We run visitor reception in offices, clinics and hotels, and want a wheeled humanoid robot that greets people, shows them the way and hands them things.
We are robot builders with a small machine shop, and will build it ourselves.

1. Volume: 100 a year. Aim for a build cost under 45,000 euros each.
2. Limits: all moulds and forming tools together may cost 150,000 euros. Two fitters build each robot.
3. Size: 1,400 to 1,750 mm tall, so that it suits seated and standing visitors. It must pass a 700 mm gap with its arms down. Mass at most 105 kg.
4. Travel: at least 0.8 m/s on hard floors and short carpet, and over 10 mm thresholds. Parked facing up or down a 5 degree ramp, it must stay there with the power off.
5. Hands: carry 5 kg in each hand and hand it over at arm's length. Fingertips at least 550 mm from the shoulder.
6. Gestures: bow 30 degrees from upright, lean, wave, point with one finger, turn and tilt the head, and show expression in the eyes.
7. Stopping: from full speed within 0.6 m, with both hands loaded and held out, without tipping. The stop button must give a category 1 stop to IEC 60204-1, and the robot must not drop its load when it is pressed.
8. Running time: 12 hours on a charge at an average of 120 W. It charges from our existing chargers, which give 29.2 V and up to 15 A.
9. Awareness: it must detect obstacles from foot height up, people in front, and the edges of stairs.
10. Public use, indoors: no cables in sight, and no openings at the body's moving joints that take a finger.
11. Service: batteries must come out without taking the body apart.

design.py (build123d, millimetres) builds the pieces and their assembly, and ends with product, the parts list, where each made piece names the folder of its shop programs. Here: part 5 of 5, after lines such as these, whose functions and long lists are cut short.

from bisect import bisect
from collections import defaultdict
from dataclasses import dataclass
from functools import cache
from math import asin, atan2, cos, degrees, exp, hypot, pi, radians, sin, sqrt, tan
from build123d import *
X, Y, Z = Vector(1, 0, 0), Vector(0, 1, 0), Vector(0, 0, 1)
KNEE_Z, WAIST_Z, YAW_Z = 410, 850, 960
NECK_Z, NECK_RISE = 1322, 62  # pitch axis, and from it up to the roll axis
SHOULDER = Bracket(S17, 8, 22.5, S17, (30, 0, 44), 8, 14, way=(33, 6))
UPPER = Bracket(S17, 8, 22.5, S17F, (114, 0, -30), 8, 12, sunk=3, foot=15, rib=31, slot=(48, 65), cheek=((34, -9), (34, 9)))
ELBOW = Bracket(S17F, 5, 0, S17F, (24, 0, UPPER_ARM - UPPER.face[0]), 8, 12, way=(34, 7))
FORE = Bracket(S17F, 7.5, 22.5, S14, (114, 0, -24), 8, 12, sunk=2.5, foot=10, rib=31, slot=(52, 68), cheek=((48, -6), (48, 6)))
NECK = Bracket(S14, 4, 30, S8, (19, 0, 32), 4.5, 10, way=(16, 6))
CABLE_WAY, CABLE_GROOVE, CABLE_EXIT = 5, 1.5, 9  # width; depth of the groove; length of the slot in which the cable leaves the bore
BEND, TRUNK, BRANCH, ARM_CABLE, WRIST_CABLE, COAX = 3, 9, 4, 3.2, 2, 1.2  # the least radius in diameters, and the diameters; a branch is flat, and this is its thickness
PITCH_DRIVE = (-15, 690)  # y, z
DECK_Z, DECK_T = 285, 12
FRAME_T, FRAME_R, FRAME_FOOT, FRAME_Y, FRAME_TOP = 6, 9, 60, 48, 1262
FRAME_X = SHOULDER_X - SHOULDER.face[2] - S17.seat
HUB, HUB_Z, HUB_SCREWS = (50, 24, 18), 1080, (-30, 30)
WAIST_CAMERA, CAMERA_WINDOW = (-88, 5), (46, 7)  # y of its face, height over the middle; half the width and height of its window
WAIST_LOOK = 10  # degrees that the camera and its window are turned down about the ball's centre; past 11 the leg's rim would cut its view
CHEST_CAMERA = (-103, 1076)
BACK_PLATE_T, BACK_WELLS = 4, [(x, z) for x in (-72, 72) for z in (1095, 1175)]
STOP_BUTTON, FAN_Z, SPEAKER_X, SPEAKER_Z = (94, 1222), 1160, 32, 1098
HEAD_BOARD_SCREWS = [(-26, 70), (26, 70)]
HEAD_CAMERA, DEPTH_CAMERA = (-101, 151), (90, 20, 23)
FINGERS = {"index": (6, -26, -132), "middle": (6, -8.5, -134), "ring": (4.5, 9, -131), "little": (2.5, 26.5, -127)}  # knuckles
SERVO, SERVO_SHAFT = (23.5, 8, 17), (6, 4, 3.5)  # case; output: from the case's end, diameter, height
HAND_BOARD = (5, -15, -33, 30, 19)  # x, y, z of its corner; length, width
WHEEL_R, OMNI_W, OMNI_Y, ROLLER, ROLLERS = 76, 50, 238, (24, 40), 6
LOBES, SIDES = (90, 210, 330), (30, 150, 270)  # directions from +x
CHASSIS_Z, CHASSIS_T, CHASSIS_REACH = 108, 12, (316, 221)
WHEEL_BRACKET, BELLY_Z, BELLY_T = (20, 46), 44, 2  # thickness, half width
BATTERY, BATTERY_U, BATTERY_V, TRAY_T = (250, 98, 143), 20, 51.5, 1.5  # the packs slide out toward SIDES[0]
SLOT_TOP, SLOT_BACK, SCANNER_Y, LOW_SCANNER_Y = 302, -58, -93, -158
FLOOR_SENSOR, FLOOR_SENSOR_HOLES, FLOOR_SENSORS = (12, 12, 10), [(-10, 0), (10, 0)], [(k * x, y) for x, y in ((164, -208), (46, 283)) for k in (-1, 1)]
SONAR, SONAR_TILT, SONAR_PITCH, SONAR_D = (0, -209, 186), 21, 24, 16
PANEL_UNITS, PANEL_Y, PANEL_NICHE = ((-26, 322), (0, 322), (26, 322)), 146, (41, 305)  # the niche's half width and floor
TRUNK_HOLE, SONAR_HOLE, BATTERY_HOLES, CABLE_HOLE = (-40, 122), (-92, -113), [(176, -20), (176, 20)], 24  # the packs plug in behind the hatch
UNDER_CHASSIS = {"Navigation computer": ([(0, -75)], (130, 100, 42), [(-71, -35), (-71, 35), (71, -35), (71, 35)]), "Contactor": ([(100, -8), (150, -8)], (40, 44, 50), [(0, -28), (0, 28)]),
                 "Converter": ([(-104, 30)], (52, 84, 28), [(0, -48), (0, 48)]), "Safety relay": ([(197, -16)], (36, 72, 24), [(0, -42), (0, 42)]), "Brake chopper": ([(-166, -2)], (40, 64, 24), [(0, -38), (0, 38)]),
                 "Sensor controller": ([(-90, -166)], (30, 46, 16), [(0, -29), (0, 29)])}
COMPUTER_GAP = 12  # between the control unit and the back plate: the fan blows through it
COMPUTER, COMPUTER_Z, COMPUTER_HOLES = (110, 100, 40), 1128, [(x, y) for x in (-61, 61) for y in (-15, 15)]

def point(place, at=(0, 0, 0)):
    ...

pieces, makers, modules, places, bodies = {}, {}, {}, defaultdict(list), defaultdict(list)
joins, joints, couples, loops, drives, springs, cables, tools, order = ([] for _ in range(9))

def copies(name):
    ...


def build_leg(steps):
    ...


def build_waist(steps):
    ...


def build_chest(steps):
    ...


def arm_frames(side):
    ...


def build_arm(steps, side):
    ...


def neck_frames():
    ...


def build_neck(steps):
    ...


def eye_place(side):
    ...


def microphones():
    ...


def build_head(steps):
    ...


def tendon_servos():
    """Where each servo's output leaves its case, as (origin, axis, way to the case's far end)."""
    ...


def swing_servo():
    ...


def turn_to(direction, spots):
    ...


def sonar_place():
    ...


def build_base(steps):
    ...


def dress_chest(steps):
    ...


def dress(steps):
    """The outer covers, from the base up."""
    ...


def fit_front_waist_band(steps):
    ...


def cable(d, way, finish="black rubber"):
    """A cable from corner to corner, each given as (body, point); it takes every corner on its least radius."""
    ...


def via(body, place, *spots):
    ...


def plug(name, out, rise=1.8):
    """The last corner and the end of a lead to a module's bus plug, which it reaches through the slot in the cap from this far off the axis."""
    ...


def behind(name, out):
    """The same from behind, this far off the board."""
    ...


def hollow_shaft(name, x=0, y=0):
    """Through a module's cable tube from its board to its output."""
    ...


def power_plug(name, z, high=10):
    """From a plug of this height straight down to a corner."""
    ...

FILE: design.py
def wire_base():
    lead = lambda d, *spots: cable(d, via("base", Location(), *spots))
    unit = lambda name, k=0: Vector(*UNDER_CHASSIS[name][0][k], CHASSIS_Z - UNDER_CHASSIS[name][1][2])  # the middle of its underside
    half = lambda name: Vector(UNDER_CHASSIS[name][1]) / 2
    (hx, hy), computer = TRUNK_HOLE, unit("Navigation computer")
    side, back = half("Navigation computer").X, computer.Y + half("Navigation computer").Y
    for k, ((u, v), z) in enumerate(zip(BATTERY_HOLES, (56, 56)), 1):
        start, hole, gauge, beside = turn_to(SIDES[0], [(BATTERY_U + BATTERY[0] / 2, v), (u, v), (BATTERY_U + BATTERY[0] / 2, v + 6), (u, v + 6)])
        lead(6, (*start, 176), (*hole, 176), (*hole, z), *power_plug(f"battery {k}", z, 16)[::-1])
        lead(3, (*gauge, 176), (*beside, 176), (*beside, 76), *power_plug(f"gauge {k}", 76)[::-1])
    # The two contactors lie in series; their coils and mirror contacts go straight to the safety relay.
    first, second, relay, (wide, long, _) = unit("Contactor"), unit("Contactor", 1), unit("Safety relay"), half("Contactor")
    lead(6, *power_plug("contactors", 62, 16), (first.X - 8, 44, 66), first + (-8, long, 8))
    lead(6, *power_plug("contactors", 52, 16), (second.X - 8, 48, 54), (second.X - 8, 34, 66), second + (-8, long, 8))
    lead(6, first + (wide, 0, 8), second + (-wide, 0, 8))
    lead(3, first + (8, -long, 36), first + (8, -long - 16, 36), (relay.X - half("Safety relay").X, first.Y - long - 16, first.Z + 36))
    lead(3, second + (wide, 0, 36), (relay.X - half("Safety relay").X, second.Y, second.Z + 36))
    lead(5, *power_plug("relay", 74), (relay.X - 22, 32, 76), relay + (0, 22, -16), relay + (0, 22, 0))
    lead(4, *power_plug("chopper", 66, 14), unit("Brake chopper") - Z * 18, unit("Brake chopper"))
    lead(5, *power_plug("converter", 62, 16), unit("Converter") + (0, 14, -18), unit("Converter") + Y * 14)
    lead(4, *power_plug("computer", 76), (0, back, 76))
    for name, z, spots in (("rear wheel", 58, [(70, 150, 60), (116, 196, 86), (118, 214, 84)]), ("left wheel", 56, [(72, -40, 56), (92, -90, 62)]), ("right wheel", 56, [(-72, -40, 56), (-92, -90, 62)])):
        cable(5, via("base", Location(), *power_plug(name, z), *spots) + behind(name, 24))
    for name, (x, z), (u, v), d, low in zip(("Main switch", "Key switch", "Charging socket"), PANEL_UNITS, ((-5.5, 6), (-1, 7), (6, 3)), (3, 3, 6), (76, 72, 66)):
        lead(d, (x, PANEL_Y - 28, z), (x, PANEL_Y - 38 - 3 * d, z), (x - 24, PANEL_Y - 40 - 3 * d, z - 12), (hx + u, hy + v, DECK_Z + 14), (hx + u, hy + v, low), *power_plug(name, low)[::-1])
    lead(3, (0, SCANNER_Y + 19, SLOT_TOP + 8), (0, -56, SLOT_TOP + 8), (-44, 50, DECK_Z + 12), (hx - 7, hy + 1, DECK_Z + 12), (hx - 7, hy + 1, 72), (-70, 84, 72), (-52, back + 14, 72), (-52, back, 72))
    lead(3, (19, LOW_SCANNER_Y, BELLY_Z + 8), (42, LOW_SCANNER_Y, BELLY_Z + 8), (42, LOW_SCANNER_Y + 10, 76), (42, computer.Y - half("Navigation computer").Y, 76))
    (x, y), sensors, (wide, long, _) = SONAR_HOLE, unit("Sensor controller"), half("Sensor controller")
    for k in (-1, 1):
        lead(2, *(point(sonar_place(), (0, k * SONAR_PITCH / 2, -deep)) for deep in (12, 22)), (-50, -165, 150), (x + 2 * k, y - 3, 136), (x + 2 * k, y - 3, 82), sensors + (2 * k, 14, -10), sensors + (2 * k, 14, 0))
    lead(3, sensors + (10, 16, 0), sensors + (10, 16, -14), (-side - 14, -100, 76), (-side, -100, 76))
    for k, (x, y) in enumerate(FLOOR_SENSORS):
        z, inward, port = CHASSIS_Z - 6, -1 if y > 0 else 1, sensors + (-9, 6 * k - 15, 0)
        spots = [(x, y + 14, z), (x / 2, y + 12, 84 - 3 * k)] if y < 0 else [(x, 180, z), (-74, 110, 88 + 2 * k), (-74, -20, 88 + 2 * k), (-104, -110, 82)]
        if y > 0 and x > 0:  # round the rear wheel's bracket
            spots = [(x, y + 10, z - 2), (96, y + 1, 92), (104, 200, 92), (40, 150, 90), (-62, 146, 90), *spots[1:]]
        lead(2, (x, y + (FLOOR_SENSOR[1] / 2 if y < 0 or x > 0 else -FLOOR_SENSOR[1] / 2), z), *spots, port - Z * 10, port)
    lead(5, *power_plug("trunk signals", 70), (hx, hy - 5, 70), (hx, hy - 5, 96))


def wire_body():
    here, middle, (hx, hy), (y, z) = Location(), Pos(0, 0, WAIST_Z), TRUNK_HOLE, PITCH_DRIVE
    hub, front = Vector(FRAME_X - FRAME_T - HUB[2] / 2, 0, HUB_Z + HUB[1] / 2), FRAME_Y - COMPUTER_GAP - COMPUTER[2]
    # The trunk passes outside the modules of knee, waist pitch and roll, and is tied only at its branches: the loop in the skirt and the bows in leg and waist give its slack.
    trunk = via("base", here, *power_plug("trunk", 53, 16), (hx, hy - 5, 53), (hx, hy - 5, 314), (35, 61, 326), (35, 61, KNEE_Z + 26))
    trunk += via("leg", here, (35, 26, KNEE_Z + 62), (22, -14, KNEE_Z + 68), (22, y, 590), (22, y - 63, z - 36), (22, y - 63, z + 40))
    trunk += via("waist gimbal", middle, (41, -36, -32), (41, -33, 48)) + via("waist yoke", middle, (1.8, 0, 68), (1.8, 0, 120))
    cable(TRUNK, trunk + via("torso", here, (1.8, 0, 1050), (1.8, 0, HUB_Z - 2), (31, -30, HUB_Z), hub - Vector(HUB[2] / 2, 16, HUB[1] / 2)))
    cable(BRANCH, via("leg", here, (22, y, 520), (16, -13, 478), (-30, -13, 474), (-56, 0, KNEE_Z + 52)) + plug("knee", 36, 3))
    cable(BRANCH, via("leg", here, (22, y, 530), (18, y, 565), (-56, y, 565)) + plug("waist pitch", 50, 3))
    cable(BRANCH, via("waist gimbal", middle, (41, -35, -18), (38, -60, -16)) + behind("waist roll", 13.5))
    cable(BRANCH, via("torso", here, hub - Vector(0, HUB[0] / 2, HUB[1] / 2), (hub.X, -60, HUB_Z), (0, -60, 1050)) + plug("waist yaw", 40, 3))
    usb = via("waist gimbal", middle * Rot(WAIST_LOOK, 0, 0), *((30, y, WAIST_CAMERA[1]) for y in (WAIST_CAMERA[0] + DEPTH_CAMERA[2], -55))) + via("waist gimbal", middle, (6, -55, 56)) + via("waist yoke", middle, (-4.6, 0, 72), (-4.6, 0, 120))
    cable(3, usb + via("torso", here, (-4.6, 0, 1050), (-4.6, 0, 1060), (-20, 12, 1068), (-20, 12, COMPUTER_Z - COMPUTER[1] / 2)))
    for name, v, spots in (("left shoulder pitch", -4, []), ("right shoulder pitch", -12, [(40, -20, 1150), (-68, -16, 1180)]), ("neck yaw", -20, [(0, -40, 1190)])):
        cable(ARM_CABLE, via("torso", here, hub + Y * v, hub + Vector(0, v, 24), *spots) + plug(name, 36))
    side, back, top = COMPUTER[0] / 2, FRAME_Y + BACK_PLATE_T, COMPUTER_Z + COMPUTER[1] / 2
    lead = lambda d, *spots: cable(d, via("torso", here, *spots))
    lead(4, hub + Y * 16, hub + Vector(0, 16, 20), (side, 16, hub.Z + 20))
    lead(3, (0, STOP_BUTTON[0] - 38, STOP_BUTTON[1]), (0, 40, STOP_BUTTON[1]), (56, 14, 1190), (hub.X, 6, 1160), hub + Y * 6)
    lead(3, (0, CHEST_CAMERA[0] + 6, CHEST_CAMERA[1]), (0, -80, CHEST_CAMERA[1]), (-20, -30, 1110), (-20, front, 1110))
    for x in (-15, -13):
        lead(1.5, (x, 26, top), (x, 26, top + 20), (x, back + 5, top + 20), (x, back + 5, FAN_Z + 25))
    for x in (k * SPEAKER_X + apart for k in (-1, 1) for apart in (-1, 1)):
        lead(1.5, (x, 26, COMPUTER_Z - COMPUTER[1] / 2), (x, 26, 1062), (x, back + 5, 1062), (x, back + 5, SPEAKER_Z - 14))

def wire_arm(side):
    who, at = "left " if side > 0 else "right ", arm_frames(side)
    on = lambda link, *spots: via(who + link, at[link], *((side * x, y, z) for x, y, z in spots))
    for start, end, link, b in (("shoulder pitch", "shoulder roll", "shoulder", SHOULDER), ("shoulder roll", "upper arm yaw", "upper arm", UPPER),
                                ("upper arm yaw", "elbow", "elbow", ELBOW), ("elbow", "forearm yaw", "forearm", FORE)):
        place, level = modules[who + end][1] * b.module.inverse(), b.face[2] - b.way[0] if b.way else b.thick - CABLE_GROOVE + ARM_CABLE / 2 + 0.1
        way = via(who + link, place, (0, 0, level), *[(b.rear - 2, 0, level)] * bool(b.way))
        cable(ARM_CABLE, hollow_shaft(who + start) + way + plug(who + end, b.holds.body / 2 + 4 if b.way else level - b.face[2], 2))
    x, _, z, _, _ = HAND_BOARD
    cable(WRIST_CABLE, hollow_shaft(who + "forearm yaw") + on("wrist", (0, 0, 93), (0, 24, 93), (-26, 24, 93)) + plug(who + "wrist roll", 22, 2.6))
    cable(WRIST_CABLE, behind(who + "wrist roll", 7.5)[::-1] + on("wrist", (-29, 18, 60), (-20, 25, 54), (0, 20, 36)) + on("wrist gimbal", (0, 19, 10)) + behind(who + "wrist pitch", 7.5))
    cable(WRIST_CABLE, plug(who + "wrist pitch", 22)[::-1] + on("hand", (x + 2.5, 0, -25), (x + 2.5, 0, z - 2)))
    edge, tops = z - HAND_BOARD[4], [y for (_, y, _), *_ in tendon_servos().values()][:4]
    top, ribbon = tendon_servos()["index"][0][2] + SERVO[0] - SERVO_SHAFT[0], 1  # the servos' bus is flat
    cable(ribbon, on("hand", (x + 2, -2, edge + 2), (x + 2, -2, edge - 4), (0, -2, edge - 4), (0, -2, edge + 4), (swing_servo()[0][0] + SERVO[1] / 2, -2, edge + 4)))
    cable(ribbon, on("hand", (x + 2, -3, edge + 2), (x + 2, -3, edge - 6), (x + 2, 2, edge - 6)))
    for start, end in (((2, -61), (2, -68.5)), ((2, -72), (tops[1] + 2, top))):
        cable(ribbon, on("hand", (7, *start), (7, -3, start[1]), (7, -3, end[1] + 4 * (end[0] < 0)), (7, *end)))
    for a, b in zip(tops, tops[1:]):
        cable(ribbon, on("hand", (7, a + 2, top), (7, a + 3, top + 3.5), (7, b - 3, top + 3.5), (7, b - 2, top)))


def wire_head():
    neck, nod, head = neck_frames()
    plate, level, z = modules["neck pitch"][1] * NECK.module.inverse(), NECK.face[2] - NECK.way[0], HEAD_BOARD_SCREWS[0][1]
    cable(WRIST_CABLE, hollow_shaft("neck yaw", 0, 0.8) + via("neck", plate, (0, -0.8, level)) + plug("neck pitch", NECK.way[0]))
    cable(WRIST_CABLE, behind("neck pitch", 7.5)[::-1] + via("upper neck", nod, (24, 10, 26), (17, 12, 46)) + plug("neck roll", 18))
    coax = via("torso", Location(), *((0, 20, z) for z in (COMPUTER_Z + COMPUTER[1] / 2, 1200)), (0, -1.2, 1226)) + hollow_shaft("neck yaw", 0, -1.2) + via("neck", plate, (0, 1.2, level), (-22, 1.2, level))
    cable(COAX, coax + via("upper neck", nod, (26, 4, 4), (22, 15, 30), (8, 23, 52), (0, 23.5, NECK_RISE + 14)) + via("head", head, (0, 8, 32), (0, -13, 38), (0, -13, z - 22)))
    cable(3, via("head", head, (0, -13, z + 22), (0, -13, 116), (0, -56, HEAD_CAMERA[1]), (0, HEAD_CAMERA[0] + DEPTH_CAMERA[2], HEAD_CAMERA[1])))
    for side, at in zip((1, -1), microphones()):
        cable(3, via("head", head, (side * 16, -13, z + 22), (side * 16, -13, 120), (at.X, -16, at.Z), at))
        cable(1, via("head", head, (side * 22, -13, 54), (side * 48, -13, 40), (side * 48, -28, 40), *(point(eye_place(side), (0, 0, -deep)) for deep in (20, 10))))  # flat


def greeting():
    rest = {drive["joint"]: 0 for drive in drives if "wheel" not in drive["joint"]}
    arm = lambda who, *angles: {f"{who} {name}": angle for name, angle in zip(("shoulder pitch", "shoulder roll", "upper arm yaw", "elbow", "forearm yaw", "wrist roll", "wrist pitch"), angles)}
    grip = lambda who, angle: {f"{who} {name} knuckle": angle for name in FINGERS} | {f"{who} thumb swing": 1.5 * angle, f"{who} thumb knuckle": angle / 4, f"{who} thumb end joint": angle / 2}
    wave = rest | arm("right", 60, 40, 20, 90, -40, 0, 0) | {"neck yaw": 18, "neck roll": -14, "waist roll": 6}
    offer = rest | arm("left", 45, 5, -20, 55, 50, 10, 20) | {"waist yaw": -15, "neck yaw": 35, "neck pitch": 10} | grip("left", 24)
    return [{"move": {"roll": 400, "neck yaw": 18}, "seconds": 1},
            {"move": arm("left", 20, 4, -50, 60, 0, 0, 0) | arm("right", 20, 4, -50, 60, 0, 0, 0) | {"knee": 13, "waist pitch": 33, "neck pitch": 15}, "seconds": 1},
            {"move": wave, "seconds": 1},
            {"move": {"right upper arm yaw": -20, "right wrist roll": 20}, "seconds": 0.4},
            {"move": {"right upper arm yaw": 20, "right wrist roll": -20}, "seconds": 0.4},
            {"move": offer, "seconds": 1.2},
            {"move": rest | arm("right", 25, 55, 30, 20, 30, 0, -15) | grip("right", 26) | {"right index knuckle": 0, "waist yaw": -30, "neck yaw": -25}, "seconds": 1.2},
            {"move": rest, "seconds": 1}]


def build_robot():
    build_base(order)
    build_leg(order)
    build_waist(order)
    fit_front_waist_band(order)
    build_chest(order)
    for side in (1, -1):
        build_arm(order, side)
    build_neck(order)
    dress_chest(order)
    dress(order)
    build_head(order)
    wire_base()
    wire_body()
    for side in (1, -1):
        wire_arm(side)
    wire_head()


if __name__ == "__main__":
    build_robot()
    assembly = Compound(children=[
        *copies("Chassis"),  # Chassis
        *copies("Cable bush 24x12"),  # Cable bush 24x12
        *copies("Deck post"),  # Deck post
        *copies("Screw M10x30"),  # Screw M10x30
        *copies("Wheel bracket"),  # Wheel bracket
        *copies("Output bearing outer ring 17 fast"),  # Output bearing outer ring 17 fast
        *copies("Circular spline 17 fast"),  # Circular spline 17 fast
        *copies("Output bearing flange 17 fast"),  # Output bearing flange 17 fast
        *copies("Flexspline 17 fast"),  # Flexspline 17 fast
        *copies("Wave generator 17 fast"),  # Wave generator 17 fast
        *copies("Cable tube 17"),  # Cable tube 17
        *copies("Rotor shaft 17"),  # Rotor shaft 17
        *copies("Motor rotor 17 fast"),  # Motor rotor 17 fast
        *copies("Motor housing 17"),  # Motor housing 17
        *copies("Stator carrier 17"),  # Stator carrier 17
        *copies("Motor stator 17 fast"),  # Motor stator 17 fast
        *copies("Rotor bearing outer ring 17"),  # Rotor bearing outer ring 17
        *copies("Rotor bearing inner ring 17"),  # Rotor bearing inner ring 17
        *copies("Brake body 17 fast"),  # Brake body 17 fast
        *copies("Brake disc 17 fast"),  # Brake disc 17 fast
        *copies("Encoder ring 17"),  # Encoder ring 17
        *copies("Board insulator medium"),  # Board insulator medium
        *copies("Wheel drive board"),  # Wheel drive board
        *copies("Module cap 17"),  # Module cap 17
        *copies("Screw M2x18"),  # Screw M2x18
        *copies("Screw M3x40"),  # Screw M3x40
        *copies("Omni wheel hub"),  # Omni wheel hub
        *copies("Omni wheel roller"),  # Omni wheel roller
        *copies("Screw M4x14"),  # Screw M4x14
        *copies("Screw M8x25"),  # Screw M8x25
        *copies("Wheel hub"),  # Wheel hub
        *copies("Tyre"),  # Tyre
        *copies("Counterweight"),  # Counterweight
        *copies("Screw M8x60"),  # Screw M8x60
        *copies("Navigation computer"),  # Navigation computer
        *copies("Screw M4x10"),  # Screw M4x10
        *copies("Contactor"),  # Contactor
        *copies("Converter"),  # Converter
        *copies("Safety relay"),  # Safety relay
        *copies("Brake chopper"),  # Brake chopper
        *copies("Sensor controller"),  # Sensor controller
        *copies("Floor sensor"),  # Floor sensor
        *copies("Screw M3x8"),  # Screw M3x8
        *copies("Board spacer"),  # Board spacer
        *copies("Power board"),  # Power board
        *copies("Screw M3x16"),  # Screw M3x16
        *copies("Battery tray"),  # Battery tray
        *copies("Battery"),  # Battery
        *copies("Screw M4x12"),  # Screw M4x12
        *copies("Deck"),  # Deck
        *copies("Countersunk screw M10x30"),  # Countersunk screw M10x30
        *copies("Base cover"),  # Base cover
        *copies("Sonar bezel"),  # Sonar bezel
        *copies("Sonar head"),  # Sonar head
        *copies("Battery hatch"),  # Battery hatch
        *copies("Side bumper"),  # Side bumper
        *copies("Corner bumper"),  # Corner bumper
        *copies("Laser scanner"),  # Laser scanner
        *copies("Belly plate"),  # Belly plate
        *copies("Screw M3x5"),  # Screw M3x5
        *copies("Scanner bay"),  # Scanner bay
        *copies("Tapping screw 2.9x9.5"),  # Tapping screw 2.9x9.5
        *copies("Pedestal"),  # Pedestal
        *copies("Leg beam"),  # Leg beam
        *copies("Output bearing outer ring 32"),  # Output bearing outer ring 32
        *copies("Circular spline 32"),  # Circular spline 32
        *copies("Output bearing flange 32"),  # Output bearing flange 32
        *copies("Flexspline 32"),  # Flexspline 32
        *copies("Wave generator 32"),  # Wave generator 32
        *copies("Cable tube 32"),  # Cable tube 32
        *copies("Rotor shaft 32"),  # Rotor shaft 32
        *copies("Motor rotor 32"),  # Motor rotor 32
        *copies("Motor housing 32"),  # Motor housing 32
        *copies("Stator carrier 32"),  # Stator carrier 32
        *copies("Motor stator 32"),  # Motor stator 32
        *copies("Rotor bearing outer ring 32"),  # Rotor bearing outer ring 32
        *copies("Rotor bearing inner ring 32"),  # Rotor bearing inner ring 32
        *copies("Brake body 32"),  # Brake body 32
        *copies("Brake disc 32"),  # Brake disc 32
        *copies("Encoder ring 32"),  # Encoder ring 32
        *copies("Board insulator large"),  # Board insulator large
        *copies("Drive board large"),  # Drive board large
        *copies("Module cap 32"),  # Module cap 32
        *copies("Screw M3x20"),  # Screw M3x20
        *copies("Screw M5x65"),  # Screw M5x65
        *copies("Waist crank"),  # Waist crank
        *copies("Rod pin"),  # Rod pin
        *copies("Screw M6x20"),  # Screw M6x20
        *copies("Knee band"),  # Knee band
        *copies("Screw M6x25"),  # Screw M6x25
        *copies("Hip fork"),  # Hip fork
        *copies("Screw M8x40"),  # Screw M8x40
        *copies("Trunnion bush"),  # Trunnion bush
        *copies("Waist gimbal"),  # Waist gimbal
        *copies("Output bearing outer ring 25"),  # Output bearing outer ring 25
        *copies("Circular spline 25"),  # Circular spline 25
        *copies("Output bearing flange 25"),  # Output bearing flange 25
        *copies("Flexspline 25"),  # Flexspline 25
        *copies("Wave generator 25"),  # Wave generator 25
        *copies("Cable tube 25"),  # Cable tube 25
        *copies("Rotor shaft 25"),  # Rotor shaft 25
        *copies("Motor rotor 25"),  # Motor rotor 25
        *copies("Motor housing 25"),  # Motor housing 25
        *copies("Stator carrier 25"),  # Stator carrier 25
        *copies("Motor stator 25"),  # Motor stator 25
        *copies("Rotor bearing outer ring 25"),  # Rotor bearing outer ring 25
        *copies("Rotor bearing inner ring 25"),  # Rotor bearing inner ring 25
        *copies("Brake body 25"),  # Brake body 25
        *copies("Brake disc 25"),  # Brake disc 25
        *copies("Encoder ring 25"),  # Encoder ring 25
        *copies("Module cap 25"),  # Module cap 25
        *copies("Screw M4x55"),  # Screw M4x55
        *copies("Shoulder screw 16x16"),  # Shoulder screw 16x16
        *copies("Waist rod"),  # Waist rod
        *copies("Rod bush"),  # Rod bush
        *copies("Rod washer"),  # Rod washer
        *copies("Button screw M6x10"),  # Button screw M6x10
        *copies("Front waist band"),  # Front waist band
        *copies("Depth camera"),  # Depth camera
        *copies("Screw M3x10"),  # Screw M3x10
        *copies("Chest frame"),  # Chest frame
        *copies("Waist yoke"),  # Waist yoke
        *copies("Screw M5x20"),  # Screw M5x20
        *copies("Bus hub"),  # Bus hub
        *copies("Neck bridge"),  # Neck bridge
        *copies("Screw M4x16"),  # Screw M4x16
        *copies("Output bearing outer ring 17"),  # Output bearing outer ring 17
        *copies("Circular spline 17"),  # Circular spline 17
        *copies("Output bearing flange 17"),  # Output bearing flange 17
        *copies("Flexspline 17"),  # Flexspline 17
        *copies("Wave generator 17"),  # Wave generator 17
        *copies("Motor rotor 17"),  # Motor rotor 17
        *copies("Motor stator 17"),  # Motor stator 17
        *copies("Brake body 17"),  # Brake body 17
        *copies("Brake disc 17"),  # Brake disc 17
        *copies("Thermal pad"),  # Thermal pad
        *copies("Drive board medium"),  # Drive board medium
        *copies("Shoulder bracket"),  # Shoulder bracket
        *copies("Cable bush 6x8"),  # Cable bush 6x8
        *copies("Shoulder band"),  # Shoulder band
        *copies("Screw M2x6"),  # Screw M2x6
        *copies("Upper arm bracket"),  # Upper arm bracket
        *copies("Output bearing outer ring 17 flat"),  # Output bearing outer ring 17 flat
        *copies("Circular spline 17 flat"),  # Circular spline 17 flat
        *copies("Output bearing flange 17 flat"),  # Output bearing flange 17 flat
        *copies("Flexspline 17 flat"),  # Flexspline 17 flat
        *copies("Wave generator 17 flat"),  # Wave generator 17 flat
        *copies("Cable tube 17 flat"),  # Cable tube 17 flat
        *copies("Rotor shaft 17 flat"),  # Rotor shaft 17 flat
        *copies("Motor rotor 17 flat"),  # Motor rotor 17 flat
        *copies("Motor housing 17 flat"),  # Motor housing 17 flat
        *copies("Stator carrier 17 flat"),  # Stator carrier 17 flat
        *copies("Motor stator 17 flat"),  # Motor stator 17 flat
        *copies("Rotor bearing outer ring 17 flat"),  # Rotor bearing outer ring 17 flat
        *copies("Rotor bearing inner ring 17 flat"),  # Rotor bearing inner ring 17 flat
        *copies("Brake body 17 flat"),  # Brake body 17 flat
        *copies("Brake disc 17 flat"),  # Brake disc 17 flat
        *copies("Encoder ring 17 flat"),  # Encoder ring 17 flat
        *copies("Module cap 17 flat"),  # Module cap 17 flat
        *copies("Screw M3x30"),  # Screw M3x30
        *copies("Left rear shoulder cheek"),  # Left rear shoulder cheek
        *copies("Left front shoulder cheek"),  # Left front shoulder cheek
        *copies("Screw M2.5x6"),  # Screw M2.5x6
        *copies("Tapping screw 2.2x9.5"),  # Tapping screw 2.2x9.5
        *copies("Left upper arm sleeve"),  # Left upper arm sleeve
        *copies("Screw M2.5x8"),  # Screw M2.5x8
        *copies("Left sleeve plug"),  # Left sleeve plug
        *copies("Elbow bracket"),  # Elbow bracket
        *copies("Cable bush 7x8"),  # Cable bush 7x8
        *copies("Cable bush 7.5x7"),  # Cable bush 7.5x7
        *copies("Elbow band"),  # Elbow band
        *copies("Forearm bracket"),  # Forearm bracket
        *copies("Output bearing outer ring 14"),  # Output bearing outer ring 14
        *copies("Circular spline 14"),  # Circular spline 14
        *copies("Output bearing flange 14"),  # Output bearing flange 14
        *copies("Flexspline 14"),  # Flexspline 14
        *copies("Wave generator 14"),  # Wave generator 14
        *copies("Cable tube 14"),  # Cable tube 14
        *copies("Rotor shaft 14"),  # Rotor shaft 14
        *copies("Motor rotor 14"),  # Motor rotor 14
        *copies("Motor housing 14"),  # Motor housing 14
        *copies("Stator carrier 14"),  # Stator carrier 14
        *copies("Motor stator 14"),  # Motor stator 14
        *copies("Rotor bearing outer ring 14"),  # Rotor bearing outer ring 14
        *copies("Rotor bearing inner ring 14"),  # Rotor bearing inner ring 14
        *copies("Encoder ring 14"),  # Encoder ring 14
        *copies("Board insulator small"),  # Board insulator small
        *copies("Drive board small"),  # Drive board small
        *copies("Module cap 14"),  # Module cap 14
        *copies("Screw M3x35"),  # Screw M3x35
        *copies("Wrist fork"),  # Wrist fork
        *copies("Cable bush 5.5x12"),  # Cable bush 5.5x12
        *copies("Screw M3x14"),  # Screw M3x14
        *copies("Output bearing outer ring 11"),  # Output bearing outer ring 11
        *copies("Circular spline 11"),  # Circular spline 11
        *copies("Output bearing flange 11"),  # Output bearing flange 11
        *copies("Flexspline 11"),  # Flexspline 11
        *copies("Wave generator 11"),  # Wave generator 11
        *copies("Rotor shaft 11"),  # Rotor shaft 11
        *copies("Motor rotor 11"),  # Motor rotor 11
        *copies("Motor housing 11"),  # Motor housing 11
        *copies("Stator carrier 11"),  # Stator carrier 11
        *copies("Motor stator 11"),  # Motor stator 11
        *copies("Rotor bearing outer ring 11"),  # Rotor bearing outer ring 11
        *copies("Rotor bearing inner ring 11"),  # Rotor bearing inner ring 11
        *copies("Encoder ring 11"),  # Encoder ring 11
        *copies("Board insulator micro"),  # Board insulator micro
        *copies("Drive board micro"),  # Drive board micro
        *copies("Module cap 11"),  # Module cap 11
        *copies("Screw M1.6x6"),  # Screw M1.6x6
        *copies("Screw M2.5x20"),  # Screw M2.5x20
        *copies("Wrist crank"),  # Wrist crank
        *copies("Wrist gimbal"),  # Wrist gimbal
        *copies("Wrist strut"),  # Wrist strut
        *copies("Wrist bush"),  # Wrist bush
        *copies("Shoulder screw 5x4.5"),  # Shoulder screw 5x4.5
        *copies("Wrist rod"),  # Wrist rod
        *copies("Shoulder screw 4x2.2"),  # Shoulder screw 4x2.2
        *copies("Left outer elbow cheek"),  # Left outer elbow cheek
        *copies("Left inner elbow cheek"),  # Left inner elbow cheek
        *copies("Forearm sleeve"),  # Forearm sleeve
        *copies("Wrist cap"),  # Wrist cap
        *copies("Left palm"),  # Left palm
        *copies("Finger servo case"),  # Finger servo case
        *copies("Finger servo output"),  # Finger servo output
        *copies("Tendon spool"),  # Tendon spool
        *copies("Thumb bearing outer ring"),  # Thumb bearing outer ring
        *copies("Thumb bearing inner ring"),  # Thumb bearing inner ring
        *copies("Thumb base"),  # Thumb base
        *copies("Knuckle"),  # Knuckle
        *copies("Phalanx"),  # Phalanx
        *copies("Finger pad"),  # Finger pad
        *copies("Finger spring"),  # Finger spring
        *copies("Finger pin"),  # Finger pin
        *copies("Fingertip"),  # Fingertip
        *copies("Left hand back"),  # Left hand back
        *copies("Servo hub"),  # Servo hub
        *copies("Hand plate"),  # Hand plate
        *copies("Hand board"),  # Hand board
        *copies("Tapping screw 2.9x13"),  # Tapping screw 2.9x13
        *copies("Right rear shoulder cheek"),  # Right rear shoulder cheek
        *copies("Right front shoulder cheek"),  # Right front shoulder cheek
        *copies("Right upper arm sleeve"),  # Right upper arm sleeve
        *copies("Right sleeve plug"),  # Right sleeve plug
        *copies("Right outer elbow cheek"),  # Right outer elbow cheek
        *copies("Right inner elbow cheek"),  # Right inner elbow cheek
        *copies("Right palm"),  # Right palm
        *copies("Right thumb base"),  # Right thumb base
        *copies("Right hand back"),  # Right hand back
        *copies("Neck bracket"),  # Neck bracket
        *copies("Cable bush 6x4.5"),  # Cable bush 6x4.5
        *copies("Cable bush 5.5x6"),  # Cable bush 5.5x6
        *copies("Output bearing outer ring 8"),  # Output bearing outer ring 8
        *copies("Circular spline 8"),  # Circular spline 8
        *copies("Output bearing flange 8"),  # Output bearing flange 8
        *copies("Flexspline 8"),  # Flexspline 8
        *copies("Wave generator 8"),  # Wave generator 8
        *copies("Rotor shaft 8"),  # Rotor shaft 8
        *copies("Motor rotor 8"),  # Motor rotor 8
        *copies("Motor housing 8"),  # Motor housing 8
        *copies("Stator carrier 8"),  # Stator carrier 8
        *copies("Motor stator 8"),  # Motor stator 8
        *copies("Rotor bearing outer ring 8"),  # Rotor bearing outer ring 8
        *copies("Rotor bearing inner ring 8"),  # Rotor bearing inner ring 8
        *copies("Encoder ring 8"),  # Encoder ring 8
        *copies("Module cap 8"),  # Module cap 8
        *copies("Screw M2x25"),  # Screw M2x25
        *copies("Neck band"),  # Neck band
        *copies("Neck collar"),  # Neck collar
        *copies("Head bracket"),  # Head bracket
        *copies("Neck cover"),  # Neck cover
        *copies("Back plate"),  # Back plate
        *copies("Computer spacer"),  # Computer spacer
        *copies("Robot control unit"),  # Robot control unit
        *copies("Screw M3x18"),  # Screw M3x18
        *copies("Cooling fan"),  # Cooling fan
        *copies("Fan guard"),  # Fan guard
        *copies("Loudspeaker"),  # Loudspeaker
        *copies("Cap stay"),  # Cap stay
        *copies("Knee cap"),  # Knee cap
        *copies("Front skirt"),  # Front skirt
        *copies("Rear skirt"),  # Rear skirt
        *copies("Main switch"),  # Main switch
        *copies("Panel nut 19"),  # Panel nut 19
        *copies("Key switch"),  # Key switch
        *copies("Charging socket"),  # Charging socket
        *copies("Waist shield"),  # Waist shield
        *copies("Rear waist band"),  # Rear waist band
        *copies("Waist cap"),  # Waist cap
        *copies("Rear leg shell"),  # Rear leg shell
        *copies("Hip ledge"),  # Hip ledge
        *copies("Knee collar"),  # Knee collar
        *copies("Front leg shell"),  # Front leg shell
        *copies("Left leg panel"),  # Left leg panel
        *copies("Right leg panel"),  # Right leg panel
        *copies("Rear torso shell"),  # Rear torso shell
        *copies("Stop button"),  # Stop button
        *copies("Panel nut 22"),  # Panel nut 22
        *copies("Front torso shell"),  # Front torso shell
        *copies("Chest camera"),  # Chest camera
        *copies("Chest window"),  # Chest window
        *copies("Chest panel"),  # Chest panel
        *copies("Left shoulder strip"),  # Left shoulder strip
        *copies("Right shoulder strip"),  # Right shoulder strip
        *copies("Head frame"),  # Head frame
        *copies("Head controller"),  # Head controller
        *copies("Tapping screw 2.2x6.5"),  # Tapping screw 2.2x6.5
        *copies("Face"),  # Face
        *copies("Eye display"),  # Eye display
        *copies("Eye lens"),  # Eye lens
        *copies("Front hair"),  # Front hair
        *copies("Microphone"),  # Microphone
        *copies("Visor"),  # Visor
        *copies("Lens window"),  # Lens window
        *copies("Rear hair"),  # Rear hair
    ])
    product = {
        "name": "Cloud Ginger 2.0 wheeled humanoid reception robot",
        "yearly": 100,
        "pieces": pieces,
        "bodies": dict(bodies),
        "joins": joins,  # screws into metal are of class 12.9 and have threadlocker
        "joints": joints,
        "couples": couples,
        "loops": loops,
        "drives": drives,
        # The controller reckons with each hand empty or holding 5 kg, whichever is worse, and keeps to poses in which all three wheels stay down: at 1.3 m/s2 ahead, and on 5 degrees to the
        # sides. Past 10 degrees of bow the knee takes the hips back; it brings them forward again before an arm reaches out to the side.
        "tools": tools,
        "springs": springs,
        # Rails: two 25.6 V 30 Ah packs feed the power board, each through a 30 A fuse, and report their charge on CAN.
        # Drive rail, 25.6 V: two contactors in series, the first of which charges it through 10 ohm; then the three wheel leads (1.5 mm2, two pins a pole, 15 A fuses),
        # the brake chopper, which clamps it at 31 V, and the trunk (4 mm2, 30 A fuse). It feeds only joints that have a brake.
        # Logic rail, 12 V 12 A: the converter, behind a 10 A fuse; through 7.5 A it feeds the safety relay, the navigation computer and, in the trunk, the control unit.
        # Hold rail: the higher of the drive rail and the converter's 12 V, through two diodes and a 7.5 A fuse. It runs in a core of its own through trunk and arms, and feeds
        # all that has no brake: forearms, wrists, hands and neck. The hub gives each arm's share and the neck an electronic fuse of 3 A, which their 0.25 mm2 bear.
        # Every module has its motor, encoder and brake on its own drive board, and hangs on supply and CAN. Knee, waist pitch and waist roll branch off the trunk, and
        # waist yaw off the hub's direct output, in flat 2.5 mm2 leads that are soldered into their boards and plugged at the branch. Shoulder, upper arm and elbow
        # hang on a chain of 0.75 mm2 from a 10 A electronic fuse of the hub, which runs through the cable tubes.
        # Peaks in the windings: knee and waist 24 A, wheels 20 A, size 17 8 A, size 14 5 A, wrists and neck 2 A. A bridge draws only its power from the rail: an arm that
        # lifts 5 kg at full speed takes 9 A, a wheel at rated torque and full speed 9 A, a forearm and hand that hold 5 kg 2 A at 12 V; the controller keeps each branch under its fuse.
        # Each encoder reads the rotor; a counter with its own cell follows the turns while the robot is off, so that every joint knows its angle when it is switched on.
        # Each arm's chain ends at its hand board, which gives 7.4 V 3 A to the seven servos. The head controller, with eye displays, microphones and head camera, has
        # its video and 12 V on a coaxial lead from the control unit. The waist camera has a USB lead of its own; fan, loudspeakers and chest camera hang on the control unit too.
        # Both scanners and the sensor controller have USB and 5 V from the navigation computer; the controller drives the two sonar heads and reads the four floor sensors.
        # Leads are threaded with bare crimped contacts, which are then clicked into their plugs, and can be drawn again; the hand board is plugged before it is slid in.
        # Each channel of the stop button runs in the trunk from a test pulse output of the safety relay to an input. Its instant output has the computers ramp the wheels down
        # at 1 m/s2 and stop the joints; after 1.2 s each delayed output opens a contactor, and the brakes fall in (IEC 60204-1, category 1). The hold rail stays at 12 V, so
        # hands, wrists and forearms keep their load. The relay closes again only on the key's reset, and only if both mirror contacts show that the contactors had opened.
        # The main switch is the converter's ignition input: in the 30 s that it runs on, the robot sets its load down. It does the same when a tenth of the charge is left.
        # The key at "push" holds the contactors open and frees the wheels' brakes from the packs, through a 2 A fuse, whether the robot is on or off.
        # The charger comes in on 2.5 mm2 through an ideal diode and a 20 A fuse, so the open socket is dead; a bridge in its plug holds the contactors open.
        "cables": cables,
        "order": order,
        "rolls": {"along": [0, -1, 0], "wheels": [["right wheel", "Tyre-1"], ["left wheel", "Tyre-2"], ["rear wheel", *(f"Omni wheel roller-{k + 1}" for k in range(2 * ROLLERS))]]},
        "show": greeting(),
        "spec": {"grams": 89000, "size": [None, None, 1580], "volts": 25.6, "watts": 120, "run_hours": 12},
    }
